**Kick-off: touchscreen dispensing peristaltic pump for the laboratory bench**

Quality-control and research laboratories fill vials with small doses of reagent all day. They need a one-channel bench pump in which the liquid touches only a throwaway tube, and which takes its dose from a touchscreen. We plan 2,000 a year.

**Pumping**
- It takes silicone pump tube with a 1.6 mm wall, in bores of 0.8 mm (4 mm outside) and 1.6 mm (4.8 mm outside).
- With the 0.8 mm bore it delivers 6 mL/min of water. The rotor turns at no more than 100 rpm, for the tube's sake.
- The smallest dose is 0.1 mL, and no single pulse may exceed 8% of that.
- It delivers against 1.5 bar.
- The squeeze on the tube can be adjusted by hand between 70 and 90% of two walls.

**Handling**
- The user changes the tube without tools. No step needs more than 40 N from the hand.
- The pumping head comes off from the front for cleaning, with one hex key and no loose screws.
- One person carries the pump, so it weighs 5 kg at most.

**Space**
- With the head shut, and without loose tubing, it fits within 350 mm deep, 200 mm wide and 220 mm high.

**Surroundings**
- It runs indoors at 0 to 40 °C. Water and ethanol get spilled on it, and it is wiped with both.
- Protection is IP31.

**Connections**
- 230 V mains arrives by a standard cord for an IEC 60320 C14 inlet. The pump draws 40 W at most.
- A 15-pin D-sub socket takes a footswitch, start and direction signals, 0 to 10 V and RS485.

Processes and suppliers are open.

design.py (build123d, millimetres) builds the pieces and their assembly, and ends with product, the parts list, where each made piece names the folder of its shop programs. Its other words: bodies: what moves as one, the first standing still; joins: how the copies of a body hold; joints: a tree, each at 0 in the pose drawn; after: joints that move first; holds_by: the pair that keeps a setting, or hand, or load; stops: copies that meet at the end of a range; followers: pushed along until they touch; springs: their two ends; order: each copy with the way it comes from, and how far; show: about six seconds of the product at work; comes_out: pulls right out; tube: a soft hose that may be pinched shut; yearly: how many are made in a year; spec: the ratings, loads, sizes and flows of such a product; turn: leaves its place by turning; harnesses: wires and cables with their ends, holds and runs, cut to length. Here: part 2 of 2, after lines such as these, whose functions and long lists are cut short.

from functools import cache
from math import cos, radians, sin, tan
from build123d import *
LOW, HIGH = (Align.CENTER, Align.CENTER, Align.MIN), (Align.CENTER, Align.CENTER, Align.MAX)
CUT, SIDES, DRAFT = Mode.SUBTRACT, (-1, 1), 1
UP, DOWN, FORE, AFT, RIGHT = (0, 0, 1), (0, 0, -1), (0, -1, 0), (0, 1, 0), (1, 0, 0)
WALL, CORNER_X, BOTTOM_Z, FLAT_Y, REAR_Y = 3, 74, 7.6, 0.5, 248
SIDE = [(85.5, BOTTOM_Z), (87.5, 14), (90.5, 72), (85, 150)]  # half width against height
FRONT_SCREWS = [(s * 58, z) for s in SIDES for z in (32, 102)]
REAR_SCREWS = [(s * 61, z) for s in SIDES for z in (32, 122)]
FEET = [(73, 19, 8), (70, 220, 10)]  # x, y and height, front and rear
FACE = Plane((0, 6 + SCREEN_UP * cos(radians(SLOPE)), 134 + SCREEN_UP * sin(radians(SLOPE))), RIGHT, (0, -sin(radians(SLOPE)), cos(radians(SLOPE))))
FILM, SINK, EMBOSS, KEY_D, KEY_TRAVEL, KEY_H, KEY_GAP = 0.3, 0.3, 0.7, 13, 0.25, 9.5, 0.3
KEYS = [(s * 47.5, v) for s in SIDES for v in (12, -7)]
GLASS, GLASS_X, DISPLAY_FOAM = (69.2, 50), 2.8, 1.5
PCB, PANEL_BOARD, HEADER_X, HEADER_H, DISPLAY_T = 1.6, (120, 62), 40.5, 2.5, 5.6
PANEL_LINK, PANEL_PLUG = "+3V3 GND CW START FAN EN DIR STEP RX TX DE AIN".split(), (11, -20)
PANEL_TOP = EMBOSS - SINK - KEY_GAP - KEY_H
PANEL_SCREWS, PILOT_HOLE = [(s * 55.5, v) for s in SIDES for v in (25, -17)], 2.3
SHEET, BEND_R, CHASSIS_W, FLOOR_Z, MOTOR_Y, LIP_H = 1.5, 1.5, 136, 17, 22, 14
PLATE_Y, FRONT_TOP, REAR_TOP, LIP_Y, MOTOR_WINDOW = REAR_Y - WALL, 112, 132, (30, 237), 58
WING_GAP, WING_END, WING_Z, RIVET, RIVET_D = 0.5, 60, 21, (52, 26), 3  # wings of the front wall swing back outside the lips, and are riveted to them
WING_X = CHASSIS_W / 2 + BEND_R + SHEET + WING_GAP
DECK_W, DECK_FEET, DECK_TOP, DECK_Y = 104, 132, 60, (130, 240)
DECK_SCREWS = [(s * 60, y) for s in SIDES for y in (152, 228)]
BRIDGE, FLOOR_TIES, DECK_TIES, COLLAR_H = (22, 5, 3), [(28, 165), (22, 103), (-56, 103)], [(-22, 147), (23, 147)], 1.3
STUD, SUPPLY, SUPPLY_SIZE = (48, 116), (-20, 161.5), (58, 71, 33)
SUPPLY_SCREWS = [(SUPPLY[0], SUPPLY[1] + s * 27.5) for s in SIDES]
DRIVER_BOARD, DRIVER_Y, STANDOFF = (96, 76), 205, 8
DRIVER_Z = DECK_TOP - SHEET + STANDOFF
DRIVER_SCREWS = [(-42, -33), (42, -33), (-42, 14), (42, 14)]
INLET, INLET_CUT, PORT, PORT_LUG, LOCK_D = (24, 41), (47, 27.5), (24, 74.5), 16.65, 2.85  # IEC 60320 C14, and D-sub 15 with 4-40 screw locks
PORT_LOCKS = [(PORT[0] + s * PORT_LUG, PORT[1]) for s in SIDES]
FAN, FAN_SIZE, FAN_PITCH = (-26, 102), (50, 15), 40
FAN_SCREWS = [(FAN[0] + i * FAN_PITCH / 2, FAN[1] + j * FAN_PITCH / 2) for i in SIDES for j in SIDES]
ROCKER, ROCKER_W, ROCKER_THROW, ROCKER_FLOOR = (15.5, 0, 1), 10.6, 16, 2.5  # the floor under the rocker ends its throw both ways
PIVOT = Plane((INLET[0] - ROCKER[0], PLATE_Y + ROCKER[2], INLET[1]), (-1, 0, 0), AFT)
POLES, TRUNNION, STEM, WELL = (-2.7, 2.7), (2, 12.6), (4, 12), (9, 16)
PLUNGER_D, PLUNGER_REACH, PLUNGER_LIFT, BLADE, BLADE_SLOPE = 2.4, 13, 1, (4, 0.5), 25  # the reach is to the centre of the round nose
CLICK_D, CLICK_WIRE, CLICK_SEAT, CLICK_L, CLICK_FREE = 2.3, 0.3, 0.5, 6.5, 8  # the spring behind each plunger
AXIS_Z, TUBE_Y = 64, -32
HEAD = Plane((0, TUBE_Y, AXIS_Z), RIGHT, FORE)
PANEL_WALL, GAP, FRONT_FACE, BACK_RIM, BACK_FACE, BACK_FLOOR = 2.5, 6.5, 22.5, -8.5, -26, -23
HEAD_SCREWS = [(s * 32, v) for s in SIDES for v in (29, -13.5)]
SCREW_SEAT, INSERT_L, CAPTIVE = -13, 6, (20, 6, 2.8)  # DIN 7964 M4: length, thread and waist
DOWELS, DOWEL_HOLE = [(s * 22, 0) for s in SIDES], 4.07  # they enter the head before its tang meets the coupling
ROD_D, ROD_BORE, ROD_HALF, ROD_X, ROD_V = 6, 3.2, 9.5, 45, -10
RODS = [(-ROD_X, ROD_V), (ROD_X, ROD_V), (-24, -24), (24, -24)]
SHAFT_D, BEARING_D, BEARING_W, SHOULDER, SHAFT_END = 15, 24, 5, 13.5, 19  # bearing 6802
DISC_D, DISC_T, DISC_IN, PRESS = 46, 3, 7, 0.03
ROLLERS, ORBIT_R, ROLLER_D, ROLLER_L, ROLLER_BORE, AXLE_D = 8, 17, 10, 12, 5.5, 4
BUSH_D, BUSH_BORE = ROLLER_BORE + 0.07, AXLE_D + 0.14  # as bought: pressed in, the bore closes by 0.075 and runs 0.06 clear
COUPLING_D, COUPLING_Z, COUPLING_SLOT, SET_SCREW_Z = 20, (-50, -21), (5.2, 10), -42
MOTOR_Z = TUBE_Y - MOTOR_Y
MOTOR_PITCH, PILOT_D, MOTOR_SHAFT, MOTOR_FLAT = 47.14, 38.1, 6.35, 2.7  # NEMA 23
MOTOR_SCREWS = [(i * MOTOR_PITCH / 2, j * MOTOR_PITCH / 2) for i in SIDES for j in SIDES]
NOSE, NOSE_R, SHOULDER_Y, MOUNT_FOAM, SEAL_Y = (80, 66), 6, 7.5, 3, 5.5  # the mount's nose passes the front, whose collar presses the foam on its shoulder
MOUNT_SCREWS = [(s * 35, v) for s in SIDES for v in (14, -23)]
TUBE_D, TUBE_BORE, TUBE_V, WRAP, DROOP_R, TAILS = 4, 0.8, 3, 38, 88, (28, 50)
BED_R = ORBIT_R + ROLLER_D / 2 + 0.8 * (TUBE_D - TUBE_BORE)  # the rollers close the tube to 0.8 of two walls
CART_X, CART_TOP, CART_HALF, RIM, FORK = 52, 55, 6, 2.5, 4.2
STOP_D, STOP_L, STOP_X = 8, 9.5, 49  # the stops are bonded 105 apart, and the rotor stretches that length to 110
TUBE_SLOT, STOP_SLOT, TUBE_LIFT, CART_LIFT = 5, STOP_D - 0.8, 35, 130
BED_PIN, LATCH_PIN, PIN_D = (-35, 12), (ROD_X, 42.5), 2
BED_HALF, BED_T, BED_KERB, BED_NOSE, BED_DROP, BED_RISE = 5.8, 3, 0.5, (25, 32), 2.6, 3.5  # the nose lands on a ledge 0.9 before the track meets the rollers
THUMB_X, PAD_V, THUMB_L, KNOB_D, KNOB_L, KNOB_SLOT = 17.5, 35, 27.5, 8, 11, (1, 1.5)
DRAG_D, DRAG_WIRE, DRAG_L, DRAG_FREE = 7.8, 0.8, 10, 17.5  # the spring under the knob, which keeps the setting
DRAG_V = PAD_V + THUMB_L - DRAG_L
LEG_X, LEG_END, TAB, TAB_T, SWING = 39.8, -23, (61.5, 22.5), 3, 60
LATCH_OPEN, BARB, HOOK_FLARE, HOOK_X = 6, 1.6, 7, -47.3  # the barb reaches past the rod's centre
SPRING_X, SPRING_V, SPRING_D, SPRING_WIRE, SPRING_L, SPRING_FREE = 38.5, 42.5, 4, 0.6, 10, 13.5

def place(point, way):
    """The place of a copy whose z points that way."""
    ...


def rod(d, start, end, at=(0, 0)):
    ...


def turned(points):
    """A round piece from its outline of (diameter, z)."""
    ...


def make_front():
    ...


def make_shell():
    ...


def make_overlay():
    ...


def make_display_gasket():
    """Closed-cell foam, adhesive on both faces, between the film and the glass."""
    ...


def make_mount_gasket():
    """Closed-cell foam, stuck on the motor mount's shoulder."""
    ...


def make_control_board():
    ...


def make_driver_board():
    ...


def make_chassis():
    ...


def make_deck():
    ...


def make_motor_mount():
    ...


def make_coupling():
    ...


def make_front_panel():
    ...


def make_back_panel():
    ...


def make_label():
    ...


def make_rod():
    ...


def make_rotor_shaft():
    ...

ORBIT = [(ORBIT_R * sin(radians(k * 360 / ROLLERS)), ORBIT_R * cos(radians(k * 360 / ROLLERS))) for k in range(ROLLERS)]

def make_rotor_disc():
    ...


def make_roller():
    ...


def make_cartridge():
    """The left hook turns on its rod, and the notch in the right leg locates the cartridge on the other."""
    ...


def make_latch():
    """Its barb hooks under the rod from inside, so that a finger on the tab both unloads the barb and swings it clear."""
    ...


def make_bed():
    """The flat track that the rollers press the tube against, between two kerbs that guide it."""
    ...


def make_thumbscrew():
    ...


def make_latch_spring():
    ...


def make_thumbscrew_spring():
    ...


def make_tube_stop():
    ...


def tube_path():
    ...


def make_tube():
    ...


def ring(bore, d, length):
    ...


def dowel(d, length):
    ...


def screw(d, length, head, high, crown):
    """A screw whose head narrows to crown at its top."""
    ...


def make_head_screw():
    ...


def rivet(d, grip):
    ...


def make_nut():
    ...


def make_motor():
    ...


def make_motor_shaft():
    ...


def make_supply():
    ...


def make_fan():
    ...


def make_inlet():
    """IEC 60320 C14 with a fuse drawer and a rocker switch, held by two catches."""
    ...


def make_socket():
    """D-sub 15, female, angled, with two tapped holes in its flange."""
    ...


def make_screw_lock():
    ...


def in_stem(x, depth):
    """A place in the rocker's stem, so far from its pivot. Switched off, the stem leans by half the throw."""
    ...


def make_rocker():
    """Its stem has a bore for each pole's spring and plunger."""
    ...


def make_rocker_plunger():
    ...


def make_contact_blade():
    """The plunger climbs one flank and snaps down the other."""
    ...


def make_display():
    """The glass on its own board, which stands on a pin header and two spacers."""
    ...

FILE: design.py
def make_key_switch():
    with BuildPart() as body:
        Box(6, 6, 3.5, align=LOW)
        add(rod(3.6, 2.5 - KEY_TRAVEL, 3.5), mode=CUT)
    return body.part


if __name__ == "__main__":
    head, face, pivot = Location(HEAD), Location(FACE), Location(PIVOT)
    on_head = lambda at, z, turn=0: head * Location((*at, z), (turn, 0, 0))
    on_rear = lambda at, y=PLATE_Y: Location(Plane((at[0], y, at[1]), (-1, 0, 0), AFT))
    upright = lambda x, v: head * Location(Plane((x, v, 0), (1, 0, 0.6), AFT))
    floor = FLOOR_Z + SHEET
    m3, captive, tapping = screw(3, 6, 5.6, 2.4, 3.2), make_head_screw(), screw(4.2, 13, 8, 3.5, 5.2)
    m3_long, m4_short, small = screw(3, 8, 5.6, 2.4, 3.2), screw(4, 10, 7, 4, 6.3), screw(2.9, 8, 5.5, 2.4, 3.6)
    disc, roller, spacer, stop, nut, switch = make_rotor_disc(), make_roller(), make_rod(), make_tube_stop(), make_nut(), make_key_switch()
    bush = turned([(BUSH_BORE, -5.25), (BUSH_D, -5.25), (BUSH_D, 0), (9.5, 0), (9.5, 0.75), (BUSH_BORE, 0.75)])
    insert = lambda d, length: turned([(d, 0), (d + 1, 0), (d + 1, -length), (d, -length)])
    foot = lambda high: turned([(0, 0), (16, 0), (13.4, -high), (0, -high)])
    assembly = Compound(children=[
        Location() * make_chassis(),  # Chassis-1
        *[place((s * (WING_X + SHEET), *RIVET), (s, 0, 0)) * rivet(RIVET_D, 2 * SHEET + WING_GAP) for s in SIDES],  # Rivet
        Location() * make_front(),  # Front-1
        Location() * make_shell(),  # Shell-1
        Location() * make_deck(),  # Deck-1
        *[Pos(s * FEET[0][0], *FEET[0][1:]) * foot(FEET[0][2]) for s in SIDES],  # Front foot
        *[Pos(s * FEET[1][0], *FEET[1][1:]) * foot(FEET[1][2]) for s in SIDES],  # Rear foot
        face * Pos(0, 0, -SINK) * make_overlay(),  # Overlay-1
        face * Pos(0, 0, -SINK - DISPLAY_FOAM) * make_display_gasket(),  # Display gasket-1
        face * Pos(0, 0, PANEL_TOP - PCB) * make_control_board(),  # Control board-1
        face * Pos(0, 0, PANEL_TOP) * make_display(),  # Display-1
        *[face * Pos(*at, PANEL_TOP) * switch for at in KEYS],  # Key switch
        *[face * Pos(*at, PANEL_TOP) * turned([(0, 2.5), (3.5, 2.5), (3.5, KEY_H), (0, KEY_H)]) for at in KEYS],  # Key plunger
        *[face * Location((*at, PANEL_TOP - PCB), (180, 0, 0)) * small for at in PANEL_SCREWS],  # Board screw
        *[place((x, MOTOR_Y + SHEET, z), AFT) * tapping for x, z in FRONT_SCREWS],  # Tapping screw
        *[on_rear(at) * screw(5, 10, 9.5, 4.15, 6.3) for at in FAN_SCREWS],  # Fan screw
        Pos(0, DRIVER_Y, DRIVER_Z) * make_driver_board(),  # Driver board-1
        on_rear(PORT, PLATE_Y - SHEET) * make_socket(),  # Control socket-1
        *[on_rear(at) * make_screw_lock() for at in PORT_LOCKS],  # Screw lock
        *[Pos(x, DRIVER_Y + y, DECK_TOP - SHEET) * ring(3, 4.2, STANDOFF) for x, y in DRIVER_SCREWS],  # Standoff
        *[Pos(x, DRIVER_Y + y, DRIVER_Z + PCB) * m3 for x, y in DRIVER_SCREWS],  # Short screw
        *[Pos(*at, floor + SHEET) * m3 for at in DECK_SCREWS],  # Short screw
        *[place((*at, FLOOR_Z), DOWN) * screw(3, 4, 5.6, 2.4, 3.2) for at in SUPPLY_SCREWS],  # Supply screw
        *[on_rear(at, REAR_Y) * m3_long for at in REAR_SCREWS],  # Long screw
        *[on_head(at, -ROD_HALF - 3, 180) * screw(3, 30, 5.6, 2.4, 3.2) for at in RODS],  # Tie screw, thread lock
        Pos(*SUPPLY, floor) * make_supply(),  # Power supply-1
        on_rear(FAN, PLATE_Y - SHEET) * make_fan(),  # Fan-1
        on_rear(INLET) * make_inlet(),  # Mains inlet-1
        pivot * make_rocker(),  # Mains rocker-1
        *[pivot * in_stem(x, CLICK_SEAT + CLICK_L) * ring(CLICK_D - 2 * CLICK_WIRE, CLICK_D, CLICK_L) for x in POLES],  # Rocker spring
        *[pivot * in_stem(x, PLUNGER_REACH) * make_rocker_plunger() for x in POLES],  # Rocker plunger
        *[pivot * Pos(x, 0, 0) * make_contact_blade() for x in POLES],  # Contact blade
        Pos(*STUD, FLOOR_Z) * dowel(4, 12),  # Earth stud-1
        *[Pos(*STUD, floor + z) * nut for z in (1.3, 5.8)],  # Earth nut
        *[Pos(*STUD, floor + z) * ring(4.3, 8, 0.5) for z in (0.8, 5.3)],  # Earth washer
        head * make_motor_mount(),  # Motor mount-1
        on_head((0, 0), TUBE_Y - SHOULDER_Y) * make_mount_gasket(),  # Mount gasket-1
        on_head((0, 0), MOTOR_Z) * make_motor(),  # Motor-1
        on_head((0, 0), MOTOR_Z) * make_motor_shaft(),  # Motor shaft-1
        head * make_coupling(),  # Coupling-1
        head * place((MOTOR_FLAT + 6, 0, SET_SCREW_Z), RIGHT) * turned([(0, -6), (3.1, -6), (4, -5.5), (4, 0), (0, 0)]),  # Set screw, thread lock-1
        *[on_head(at, MOTOR_Z - 5, 180) * screw(4, 12, 7, 4, 6.3) for at in MOTOR_SCREWS],  # Motor screw, thread lock
        *[on_head(at, MOTOR_Z - SHEET, 180) * m4_short for at in MOUNT_SCREWS],  # Mount screw, thread lock
        *[on_head(at, BACK_FACE - 8) * dowel(4, 20) for at in DOWELS],  # Locating pin
        *[on_head(at, SCREW_SEAT) * captive for at in HEAD_SCREWS],  # Head screw
        *[on_head(at, SCREW_SEAT) * insert(4, INSERT_L) for at in HEAD_SCREWS],  # Keeper insert
        head * make_front_panel(),  # Front panel-1
        head * make_back_panel(),  # Back panel-1
        on_head((0, 0), FRONT_FACE - 0.5 - SINK) * make_label(),  # Label-1
        *[on_head(at, 0) * spacer for at in RODS],  # Rod
        *[on_head(at, ROD_HALF, 180) * insert(3, INSERT_L) for at in RODS],  # Rod insert
        *[on_head((0, 0), z) * ring(18, BEARING_D, BEARING_W) for z in (SHOULDER, -SHOULDER - BEARING_W)],  # Bearing outer ring
        *[on_head((0, 0), z) * ring(SHAFT_D, 17.9, BEARING_W) for z in (SHOULDER, -SHOULDER - BEARING_W)],  # Bearing inner ring
        head * make_rotor_shaft(),  # Rotor shaft-1
        *[on_head((0, 0), z) * disc for z in (DISC_IN, -DISC_IN - DISC_T)],  # Rotor disc
        *[on_head(at, -DISC_IN - DISC_T) * dowel(AXLE_D, 20) for at in ORBIT],  # Axle
        *[on_head(at, 0) * roller for at in ORBIT],  # Roller
        *[on_head(at, s * ROLLER_L / 2, 90 - 90 * s) * bush for s in SIDES for at in ORBIT],  # Roller bush
        head * make_cartridge(),  # Cartridge-1
        head * make_bed(),  # Bed-1
        head * make_latch(),  # Latch-1
        *[on_head(at, -CART_HALF) * dowel(PIN_D, 12) for at in (BED_PIN, LATCH_PIN)],  # Pivot pin
        upright(SPRING_X, SPRING_V) * make_latch_spring(),  # Latch spring-1
        upright(THUMB_X, DRAG_V) * insert(6, 10),  # Thumbscrew insert-1
        upright(THUMB_X, DRAG_V) * make_thumbscrew_spring(),  # Thumbscrew spring-1
        upright(THUMB_X, PAD_V) * make_thumbscrew(),  # Thumbscrew-1
        head * make_tube(),  # Tube-1
        *[head * place((s * STOP_X, TUBE_V, 0), (s, 0, 0)) * stop for s in SIDES],  # Tube stop
    ])


# ---------------------------------------------------------------- product

def copies(name, last, first=1):
    return [f"{name}-{k}" for k in range(first, last + 1)]


def point(x, y, z=0, frame=HEAD):
    return list(frame.from_local_coords((x, y, z)))


def stem_point(x, depth):
    return point(*in_stem(x, depth).position, frame=PIVOT)


def made(name, material, finish, **more):
    return {name: {"folder": name.lower().replace(" ", "_"), "material": material, "finish": finish, **more}}


def put(names, way=None, travel=30, **more):
    return {"put": [names] if isinstance(names, str) else names, **({"from": list(way), "travel": travel} if way else {}), **more}


def thread(male, d, pitch, start, end):
    return {"male": male, "d": d, "pitch": pitch, "from": list(start), "to": list(end)}


def act(name, joint, start, end, grip, at, by, curve, hold="Shell-1"):
    return {"act": name, "joint": joint, "from": start, "to": end, "grip": grip, "at": at, "hold": hold, "by": by, "curve": curve, "source": "worked"}


BLACK, OUT, IN = "#26292b plastic", list(FACE.z_dir), list(-FACE.z_dir)
MOTOR = {"bought": "hybrid stepper motor NEMA 23, 56 long, 1.8 deg, 1.5 A, 1.2 N m"}
SWITCH = {"bought": "tactile switch 6 x 6 x 9.5, 1.3 N", "finish": "black plastic", "material": "PBT-GF30", "grams": 0.2}
MAINS = {"bought": f"snap-in mains inlet C14 250 V 10 A with two-pole rocker switch (5 N; springs of 1 N/mm, free length {CLICK_FREE}) and fuse T0.5 A", "finish": "black plastic", "material": "PA6 V0"}
BEARING = {"bought": "sealed stainless ball bearing 6802-2RS, 15 x 24 x 5", "material": "stainless steel 440C", "finish": "stainless steel"}
KEY_NAMES = ["direction key", "prime key", "start key", "mode key"]
DRIVE = ["Motor shaft-1", "Coupling-1", "Set screw, thread lock-1"]
ROTOR = ["Rotor shaft-1", *copies("Rotor disc", 2), *copies("Axle", ROLLERS), *copies("Bearing inner ring", 2)]
SPIN, UNHOOK = range(1, ROLLERS + 1), (cos(radians(SWING + HOOK_FLARE)), 0, sin(radians(SWING + HOOK_FLARE)))
PINCHES = [["Tube-1", f"Roller-{k}"] for k in (ROLLERS, 1, 2)]  # the tube, squeezed by the rollers under the bed, pushes the cartridge up
TERMINAL = lambda k: [SUPPLY[0] + 8.25 * (2 - k), SUPPLY[1] - SUPPLY_SIZE[1] / 2 - 14, FLOOR_Z + 11.5]  # L, N, earth, minus, plus
TIE = lambda on, at, z: {"tie": on, "at": [*at, z + BRIDGE[2]], "along": AFT}
PLUG = lambda ref: {"board": "Driver board-1", "ref": ref}
RAINBOW = "red black brown orange yellow green blue violet grey white pink brown".split()

product = {
    "name": "Touchscreen dispensing peristaltic pump for the laboratory bench",
    "yearly": 2000,
    "pieces": {
        **made("Front", "ABS V0", "#22282b plastic"), **made("Shell", "ABS V0", "#dcded8 plastic"),
        **made("Overlay", "PET", "#141428 plastic", flexible=True), **made("Label", "PET", "#2f6fa8 plastic"),
        **made("Display gasket", "foam", "black rubber"), **made("Mount gasket", "foam", "black rubber"),
        **made("Chassis", "galvanised steel DX51D", "zinc steel"), **made("Deck", "galvanised steel DX51D", "zinc steel"),
        **made("Control board", "FR4", "green plastic"), **made("Driver board", "FR4", "green plastic"),
        **made("Motor mount", "aluminium 6061-T6", "blackened aluminium"), **made("Coupling", "brass C360", "brass"),
        **made("Front panel", "PPS-GF40", BLACK), **made("Back panel", "PPS-GF40", BLACK),
        **made("Cartridge", "PPS-GF40", BLACK), **made("Latch", "PPS-GF40", BLACK), **made("Bed", "PPS-GF40", BLACK),
        **made("Rod", "stainless steel 303", "stainless steel"), **made("Rotor shaft", "stainless steel 303", "stainless steel"),
        **made("Rotor disc", "stainless steel 304", "stainless steel"), **made("Roller", "stainless steel 304", "stainless steel"),
        **made("Thumbscrew", "stainless steel 303", "stainless steel"), **made("Latch spring", "stainless steel 304", "stainless steel"),
        **made("Thumbscrew spring", "stainless steel 304", "stainless steel"), **made("Tube stop", "silicone", "#d01822 plastic"),
        "Tube": {"bought": "platinum-cured silicone pump tube, size 13, 0.8 x 4", "material": "silicone", "finish": "clear", "tube": TUBE_D, "grams": 4},
        "Motor": {**MOTOR, "finish": "blackened steel", "material": "steel", "grams": 690}, "Motor shaft": {**MOTOR, "finish": "steel", "material": "steel", "grams": 8},
        "Power supply": {"bought": "enclosed power supply 230 V to 24 V 36 W", "finish": "aluminium", "material": "aluminium", "grams": 220,
                         "threads": [thread(False, 3, 0.5, (0, y - SUPPLY[1], 0), (0, y - SUPPLY[1], 3)) for _, y in SUPPLY_SCREWS]},
        "Fan": {"bought": "fan 50 x 15, 24 V 1.5 W", "finish": "black plastic", "material": "PBT-GF30", "grams": 28},
        "Display": {"bought": "TFT touch display module 2.8 in, SPI, 3.3 V 0.3 W", "finish": "#0c0e16 plastic", "material": "glass", "grams": 36},
        "Control socket": {"bought": "D-sub 15 socket, angled, for boards", "finish": "black plastic", "material": "PBT-GF30", "grams": 9,
                           "threads": [thread(False, LOCK_D, 0.635, (s * PORT_LUG, 0, 0), (s * PORT_LUG, 0, -6)) for s in SIDES]},
        "Screw lock": {"bought": "D-sub screw lock 4-40 UNC", "finish": "nickel", "material": "brass", "grams": 0.9, "threads": [thread(True, LOCK_D, 0.635, (0, 0, 0), (0, 0, -6.3))]},
        "Head screw": {"bought": "captive socket cap screw DIN 7964 M4 x 20", "finish": "blackened steel", "material": "stainless steel 304", "grams": 2.2,
                       "threads": [thread(True, 4, 0.7, (0, 0, CAPTIVE[1] - CAPTIVE[0]), (0, 0, -CAPTIVE[0]))]},
        "Mains inlet": {**MAINS, "grams": 22}, "Mains rocker": {**MAINS, "grams": 1}, "Key switch": SWITCH, "Key plunger": SWITCH,
        "Rocker plunger": {**MAINS, "grams": 0.04}, "Contact blade": {**MAINS, "material": "brass", "finish": "silver", "grams": 0.16},
        "Rocker spring": {**MAINS, "material": "spring steel", "finish": "steel", "grams": 0.04},
        "Earth washer": {"bought": "serrated lock washer DIN 6798 A 4.3", "material": "spring steel", "finish": "zinc steel", "grams": 0.15},
        "Bearing outer ring": {**BEARING, "grams": 4.5}, "Bearing inner ring": {**BEARING, "grams": 2.5},
        "Axle": {"bought": "ISO2338 4x20", "material": "stainless steel 303", "finish": "stainless steel"},
        "Pivot pin": {"bought": "hardened knurled pin for plastics 2 x 12", "material": "stainless steel 420", "finish": "stainless steel", "grams": 0.3},
        "Roller bush": {"bought": "flanged polymer plain bearing 4 x 5.5 x 6", "material": "acetal (POM)", "finish": "dark grey plastic", "grams": 0.1},
        **{name: {"bought": size} for name, size in {
            "Locating pin": "ISO2338 4x20", "Tie screw, thread lock": "ISO7045 M3x30", "Rod insert": "INSERT M3x6",
            "Keeper insert": "INSERT M4x6", "Thumbscrew insert": "INSERT M6x10", "Standoff": "STANDOFF M3x8", "Earth stud": "STUD M4x12", "Earth nut": "ISO4032 M4",
            "Short screw": "ISO7045 M3x6", "Long screw": "ISO7045 M3x8", "Motor screw, thread lock": "ISO4762 M4x12", "Mount screw, thread lock": "ISO4762 M4x10",
            "Set screw, thread lock": "ISO4026 M4x6", "Rivet": "RIVET 3x3.5", "Fan screw": "TAPPING 5x10", "Supply screw": "ISO7045 M3x4", "Tapping screw": "TAPPING 4.2x13", "Board screw": "TAPPING 2.9x8", "Front foot": "FOOT 16x8", "Rear foot": "FOOT 16x10"}.items()}},
    "bodies": {
        "frame": ["Chassis-1"], "rotor": DRIVE + ROTOR,
        **{f"roller {k}": [f"Roller-{k}", f"Roller bush-{k}", f"Roller bush-{k + ROLLERS}"] for k in SPIN},
        "cartridge": ["Cartridge-1", *copies("Pivot pin", 2), "Thumbscrew insert-1", "Thumbscrew spring-1", "Latch spring-1"], "tube": ["Tube-1", *copies("Tube stop", 2)],
        "bed": ["Bed-1"], "latch": ["Latch-1"], "thumbscrew": ["Thumbscrew-1"], "rocker": ["Mains rocker-1", *copies("Rocker spring", 2)],
        **{f"plunger {k}": [f"Rocker plunger-{k}"] for k in (1, 2)},
        **{name: [f"Key plunger-{k}"] for k, name in enumerate(KEY_NAMES, 1)}},
    "joins": [
        *[[a, b, "glue"] for a, b in [("Overlay-1", "Front-1"), ("Display gasket-1", "Overlay-1"), ("Display gasket-1", "Display-1"), ("Mount gasket-1", "Motor mount-1"),
                                      ("Label-1", "Front panel-1"), *[(c, "Tube-1") for c in copies("Tube stop", 2)],
                                      *[(c, "Front-1") for c in copies("Front foot", 2)], *[(c, "Shell-1") for c in copies("Rear foot", 2)]]],
        *[[c, "Control board-1", "solder"] for c in ["Display-1", *copies("Key switch", 4)]],
        ["Control socket-1", "Driver board-1", "solder"], ["Mains inlet-1", "Chassis-1", "snap"],
        *[[c, host, "press"] for host, guests in {  # the brass inserts are knurled and set in hot
            "Chassis-1": ["Earth stud-1"], "Deck-1": copies("Standoff", 4), "Motor mount-1": copies("Locating pin", 2),
            "Front panel-1": copies("Rod insert", 4), "Back panel-1": copies("Keeper insert", 4),
            "Rotor shaft-1": [*copies("Rotor disc", 2), *copies("Bearing inner ring", 2)], "Rotor disc-1": copies("Axle", ROLLERS), "Rotor disc-2": copies("Axle", ROLLERS),
            **{f"Roller-{k}": [f"Roller bush-{k}", f"Roller bush-{k + ROLLERS}"] for k in SPIN},
            "Cartridge-1": [*copies("Pivot pin", 2), "Thumbscrew insert-1"]}.items() for c in guests]],
    "joints": [
        {"name": "rotor", "type": "hinge", "on": "frame", "moves": "rotor", "at": point(0, 0), "axis": AFT},
        *[{"name": f"roller {k}", "type": "hinge", "on": "rotor", "moves": f"roller {k}", "at": point(*at), "axis": AFT} for k, at in zip(SPIN, ORBIT)],
        {"name": "cartridge", "type": "turn-slide", "on": "frame", "moves": "cartridge", "at": point(*RODS[0]), "axis": UNHOOK, "about": FORE,
         "range": {"turn": [0, SWING], "slide": [0, CART_LIFT]}, "after": {"latch": LATCH_OPEN, "cartridge.turn": SWING}, "holds_by": "hand", "comes_out": True},
        {"name": "tube", "type": "slide", "on": "cartridge", "moves": "tube", "at": point(0, TUBE_V), "axis": DOWN, "range": [0, TUBE_LIFT],
         "after": {"latch": LATCH_OPEN, "cartridge.turn": SWING, "cartridge.slide": CART_LIFT}, "holds_by": ["Tube stop-1", "Cartridge-1"], "comes_out": True},
        {"name": "latch", "type": "hinge", "on": "cartridge", "moves": "latch", "at": point(*LATCH_PIN), "axis": AFT, "range": [0, LATCH_OPEN], "holds_by": ["Latch-1", "Rod-2"]},
        # inward, the bed's nose on its ledge ends the travel
        {"name": "thumbscrew", "type": "screw", "on": "cartridge", "moves": "thumbscrew", "at": point(THUMB_X, PAD_V), "axis": DOWN, "pitch": 1, "range": [-6500, 820], "comes_out": True,
         "holds_by": ["Thumbscrew spring-1", "Thumbscrew-1"]},
        # the tube lifts the bed against the screw; without a tube it rests on its ledge
        {"name": "bed", "type": "hinge", "on": "cartridge", "moves": "bed", "at": point(*BED_PIN), "axis": FORE, "range": [-BED_DROP, BED_RISE]},
        {"name": "rocker", "type": "hinge", "on": "frame", "moves": "rocker", "at": stem_point(0, 0), "axis": RIGHT, "range": [0, ROCKER_THROW], "holds_by": ["Rocker plunger-1", "Contact blade-1"]},
        # each pole's sprung plunger rides over the ridge of its greased blade, and holds the rocker against either stop
        *[{"name": f"plunger {k}", "type": "slide", "on": "rocker", "moves": f"plunger {k}", "at": stem_point(x, PLUNGER_REACH), "axis": list(Vector(AFT).rotate(Axis.X, -ROCKER_THROW / 2)),
           "range": [0, PLUNGER_LIFT]} for k, x in enumerate(POLES, 1)],
        # the finger presses the overlay's dome, which closes its gap and then moves the plunger
        *[{"name": name, "type": "slide", "on": "frame", "moves": name, "at": point(*at, frame=FACE), "axis": IN, "range": [0, KEY_TRAVEL]} for name, at in zip(KEY_NAMES, KEYS)]],
    "stops": [{"joint": joint, "at": at, "between": [copy, other]} for joint, at, copy, other in (
        ("latch", 0, "Latch-1", "Cartridge-1"), ("latch", LATCH_OPEN, "Latch-1", "Cartridge-1"), ("bed", -BED_DROP, "Bed-1", "Cartridge-1"),
        ("bed", BED_RISE, "Bed-1", "Cartridge-1"), ("cartridge.turn", SWING, "Cartridge-1", "Back panel-1"),
        ("rocker", 0, "Mains rocker-1", "Mains inlet-1"), ("rocker", ROCKER_THROW, "Mains rocker-1", "Mains inlet-1"))],
    "followers": [{"joint": "bed", "between": ["Bed-1", "Thumbscrew-1"], "toward": 1},
                  *[{"joint": f"plunger {k}", "between": [f"Rocker plunger-{k}", f"Contact blade-{k}"], "toward": -1} for k in (1, 2)]],
    "springs": [{"copy": "Latch spring-1", "from": ["latch", point(SPRING_X, SPRING_V)], "to": ["cartridge", point(SPRING_X, SPRING_V + SPRING_L)]},
                {"copy": "Thumbscrew spring-1", "from": ["cartridge", point(THUMB_X, DRAG_V)], "to": ["thumbscrew", point(THUMB_X, DRAG_V + DRAG_L)]},
                *[{"copy": f"Rocker spring-{k}", "from": ["rocker", stem_point(x, CLICK_SEAT)], "to": [f"plunger {k}", stem_point(x, CLICK_SEAT + CLICK_L)]} for k, x in enumerate(POLES, 1)]],
    "harnesses": [
        {"name": "Mains", "after": "Mains inlet-1",
         "ends": {"inlet": {"on": "Mains inlet-1", "by": "spade 4.8", "at": [INLET[0], PLATE_Y - 24, INLET[1]], "out": FORE, "row": RIGHT, "pitch": 12},
                  "supply": {"on": "Power supply-1", "by": "ferrule", "at": TERMINAL(1), "out": FORE, "row": (-1, 0, 0), "pitch": 8.25},
                  # the incoming earth goes on the stud first, under a nut of its own
                  "earth": {"on": "Earth stud-1", "by": "ring M4", "at": [*STUD, FLOOR_Z + SHEET], "out": FORE, "row": UP},
                  "bond": {"on": "Earth stud-1", "by": "ring M4", "at": [*STUD, FLOOR_Z + SHEET + 4.5], "out": (-0.5, -0.87, 0), "row": UP, "after": "Earth nut-1"}},
         "holds": {"tie": TIE("Chassis-1", FLOOR_TIES[0], FLOOR_Z + 4.5), "fork": TIE("Chassis-1", FLOOR_TIES[1], FLOOR_Z + 4.5)},
         "runs": [{"via": ["inlet", 52, "tie", 68, "fork"], "cover": "sleeve"}, ["fork", 52, "supply"], ["fork", 48, "earth"], ["fork", 36, "bond"]],
         "wires": [["L", "inlet.1", "supply.1", "0.75 mm2 brown", 0.3], ["N", "inlet.2", "supply.2", "0.75 mm2 blue", 0.3],
                   ["PE", "inlet.3", "earth.1", "0.75 mm2 green-yellow"], ["PE", "bond.1", "supply.3", "0.75 mm2 green-yellow"]]},
        {"name": "24 V", "after": "Short screw-5",
         "ends": {"supply": {"on": "Power supply-1", "by": "ferrule", "at": TERMINAL(3.5), "out": FORE, "row": RIGHT, "pitch": 8.25}, "board": PLUG("J1")},
         "holds": {"tie": TIE("Chassis-1", FLOOR_TIES[2], FLOOR_Z + 3.5)}, "runs": [["supply", 38, "tie", 135, [-52, 120, 66], [-36, 160, 92], "board"]],
         "wires": [["VIN", "supply.1", "board.1", "AWG20 red", 1.1], ["GND", "supply.2", "board.2", "AWG20 black", 1.1]]},
        {"name": "Motor", "after": "Short screw-5",
         "ends": {"motor": {"on": "Motor-1", "by": "lead", "at": [0, MOTOR_Y + 56, AXIS_Z + 18], "out": AFT, "row": RIGHT}, "board": PLUG("J2")},
         "holds": {"tie": TIE("Deck-1", DECK_TIES[0], DECK_TOP + 2)}, "runs": [["motor", 80, "tie", 45, "board"]],
         "wires": [[net, f"motor.{k}", f"board.{k}", f"AWG22 {colour}", 1.0] for k, (net, colour) in enumerate(zip(("A2", "A1", "B1", "B2"), ("black", "green", "red", "blue")), 1)]},
        {"name": "Panel", "after": "Short screw-5", "ends": {"panel": {"board": "Control board-1", "ref": "J1"}, "board": PLUG("J3")},
         "holds": {"tie": TIE("Deck-1", DECK_TIES[1], DECK_TOP + 2.5)}, "runs": [{"via": ["panel", 160, [35, 90, 105], "tie", 45, "board"], "cover": "ties"}],
         "wires": [[net, f"panel.{k}", f"board.{k}", f"AWG26 {colour}", 0.15 if k < 3 else 0.01] for k, (net, colour) in enumerate(zip(PANEL_LINK, RAINBOW), 1)]},
        {"name": "Fan", "after": "Fan screw-1",
         "ends": {"fan": {"on": "Fan-1", "by": "lead", "at": [FAN[0] - 12, PLATE_Y - 9, FAN[1] + FAN_SIZE[0] / 2], "out": UP, "row": RIGHT}, "board": PLUG("J4")},
         "runs": [["fan", 85, "board"]], "wires": [["+24V", "fan.1", "board.1", "AWG26 red", 0.07], ["FAN_LOW", "fan.2", "board.2", "AWG26 black", 0.07]]}],
    "order": [
        put("Chassis-1"), put("Rivet-1", (-1, 0, 0)), put("Rivet-2", RIGHT), put("Earth stud-1", DOWN),
        {"group": "drive", "steps": [
            put(["Motor-1", "Motor shaft-1"]), put("Coupling-1", FORE), put("Set screw, thread lock-1", RIGHT), put("Motor mount-1", FORE, 50),
            put(copies("Motor screw, thread lock", 4), AFT, 70), put(copies("Locating pin", 2), FORE), put("Mount gasket-1", FORE, 40)]},
        put("@drive", FORE, 80), put(copies("Mount screw, thread lock", 4), AFT),

        {"group": "front", "steps": [
            put("Front-1"),
            {"group": "panel", "steps": [put("Control board-1"), put(copies("Key switch", 4) + copies("Key plunger", 4), OUT), put("Display-1", OUT)]},
            put("@panel", IN, 60), put(copies("Board screw", 4), IN), put("Display gasket-1", OUT), put("Overlay-1", OUT)]},
        put("@front", FORE, 100), put(copies("Tapping screw", 4), AFT, 100),
        put("Power supply-1", UP, 130), put(copies("Supply screw", 2), DOWN),
        put(["Mains inlet-1", "Mains rocker-1", *copies("Rocker spring", 2), *copies("Rocker plunger", 2), *copies("Contact blade", 2)], AFT, 40),
        *[put(f"Earth {name}-{k}", UP) for k in (1, 2) for name in ("washer", "nut")],
        {"group": "deck", "steps": [put("Deck-1"), put(copies("Standoff", 4), DOWN, 50), put("Driver board-1", UP), put("Control socket-1", UP), put(copies("Short screw", 4), UP)]},
        put("@deck", path=[[0, -7, 0], [0, 0, 130]]), put(copies("Screw lock", 2), AFT), put(copies("Short screw", 8, 5), UP),
        put("Fan-1", UP, 70), put(copies("Fan screw", 4), AFT),
        put("Shell-1", AFT, 220), put(copies("Long screw", 4), AFT), put(copies("Front foot", 2) + copies("Rear foot", 2), DOWN),
        {"group": "head", "steps": [
            put("Front panel-1"), put(copies("Rod insert", 4), AFT), put("Label-1", FORE), put(copies("Rod", 4), AFT),
            {"group": "rotor", "steps": [
                put("Rotor shaft-1"), put("Rotor disc-2", AFT), put(copies("Axle", ROLLERS), FORE),
                *[step for k in SPIN for step in (
                    {"group": f"bushed roller {k}", "steps": [put(f"Roller-{k}"), put(f"Roller bush-{k}", AFT), put(f"Roller bush-{k + ROLLERS}", FORE)]}, put(f"@bushed roller {k}", FORE))],
                put("Rotor disc-1", FORE), put(["Bearing outer ring-1", "Bearing inner ring-1"], FORE), put(["Bearing outer ring-2", "Bearing inner ring-2"], AFT)]},
            put("@rotor", AFT, 50),
            {"group": "back", "steps": [put("Back panel-1"), put(copies("Keeper insert", 4), FORE), put(copies("Head screw", 4), FORE)]},
            put("@back", AFT, 40), put(copies("Tie screw, thread lock", 4), AFT, 50)]},
        put("@head", FORE),
        {"group": "cartridge", "steps": [
            put("Cartridge-1"), put("Thumbscrew insert-1", UP), put("Bed-1", path=[[-2, 0, 0], [0, 0, -60]]), put("Latch spring-1", DOWN, 80), put("Latch-1", DOWN, 80),
            put(copies("Pivot pin", 2), FORE), put("Thumbscrew spring-1", UP), put("Thumbscrew-1", UP),
            {"group": "tube set", "steps": [put("Tube-1"), *[put(c, along="Tube-1") for c in copies("Tube stop", 2)]]}, put("@tube set", DOWN, 60)]},
        put("@cartridge", UNHOOK, 60, turn={"at": point(*RODS[0]), "axis": FORE, "angle": SWING})],
    "show": [
        {"move": {"latch": LATCH_OPEN}, "seconds": 0.4}, {"move": {"cartridge.turn": 45}, "seconds": 0.9}, {"move": {"cartridge.turn": 0}, "seconds": 0.9}, {"move": {"latch": 0}, "seconds": 0.3},
        {"move": {"thumbscrew": 180}, "seconds": 0.6}, {"move": {"start key": KEY_TRAVEL}, "light": True, "seconds": 0.3},
        {"move": {"start key": 0, "rotor": 720, **{f"roller {k}": -720 * (2 * ORBIT_R / ROLLER_D + 1) for k in SPIN}}, "seconds": 3, "steady": True}],
    "spec": {
        "volts": 230, "watts": 30, "ip": 31, "rpm": 100, "range_c": [0, 40], "wetted": ["Tube-1"], "meets": ["water", "ethanol"], "size": [None, None, 198],
        "mates": [["Motor mount-1", "NEMA 23"]],
        "flows": [{"of": "water", "bar": 1.7, "bore": TUBE_BORE, **{end: point(*tube_path() @ share) for end, share in (("in", 0.005), ("out", 0.995))}}],
        "loads": [{"joint": "rotor", "newton_metres": 0.33}, {"on": "Bed-1", "newtons": 60, "way": UP, "at": point(0, BED_R)}],
        "acts": [
            act("press latch tab down", "latch", 0, LATCH_OPEN, "Latch-1", point(TAB[0] - 2, TAB[1]), ["Latch spring-1", ["Latch-1", "Rod-2"], *PINCHES], [[0, 11], [1.5, 11], [2, 3.5], [LATCH_OPEN, 4]]),
            act("swing cartridge open", "cartridge.turn", 0, SWING, "Cartridge-1", point(CART_X - 12, CART_TOP - 8), PINCHES, [[0, -14], [1, -3], [2, 0.3], [SWING, 0.1]]),
            act("lift cartridge off its rod", "cartridge.slide", 0, CART_LIFT, "Cartridge-1", point(CART_X - 12, CART_TOP - 8), [], [[0, 0.5], [CART_LIFT, 0.5]]),
            act("load tube", "tube", TUBE_LIFT, 0, "Tube stop-1", point(-CART_X - 3, TUBE_V), [[c, "Cartridge-1"] for c in copies("Tube stop", 2)], [[TUBE_LIFT, 0], [18, 0], [10, 3], [0, 5]], "Cartridge-1"),
            act("latch cartridge", "cartridge.turn", SWING, 0, "Cartridge-1", point(CART_X - 12, CART_TOP), ["Latch spring-1", *PINCHES], [[SWING, -0.1], [8, -0.3], [6, 2], [1, 3], [0.5, 7], [0, 14]]),
            act("set squeeze", "thumbscrew", -720, 0, "Thumbscrew-1", point(THUMB_X, PAD_V + THUMB_L + KNOB_L / 2), ["Thumbscrew spring-1", "spring of the squeezed tube"], [[-720, 15], [-300, 26], [0, 52]]),
            act("switch on", "rocker", 0, ROCKER_THROW, "Mains rocker-1", point(0, 6, 4, PIVOT), [*copies("Rocker spring", 2), *[[f"Rocker plunger-{k}", f"Contact blade-{k}"] for k in (1, 2)]],
                [[0, 4.3], [3.7, 4.9], [8, 0.8], [12.3, -3], [ROCKER_THROW, -2.8]]),
            act("key press", "start key", 0, KEY_TRAVEL, "Key plunger-3", point(*KEYS[2], EMBOSS - SINK + FILM, FACE), ["dome of the bought switch", "embossed dome of the film"], [[0, 1.4], [0.15, 3.8], [0.2, 3.4], [KEY_TRAVEL, 4.4]]),
            {"act": "lift", "mate": "bench", "grip": "Shell-1", "at": [SIDE[2][0], 100, SIDE[2][1]], "curve": [[0, 0], [1, 35], [100, 35]], "source": "worked"}]},
}
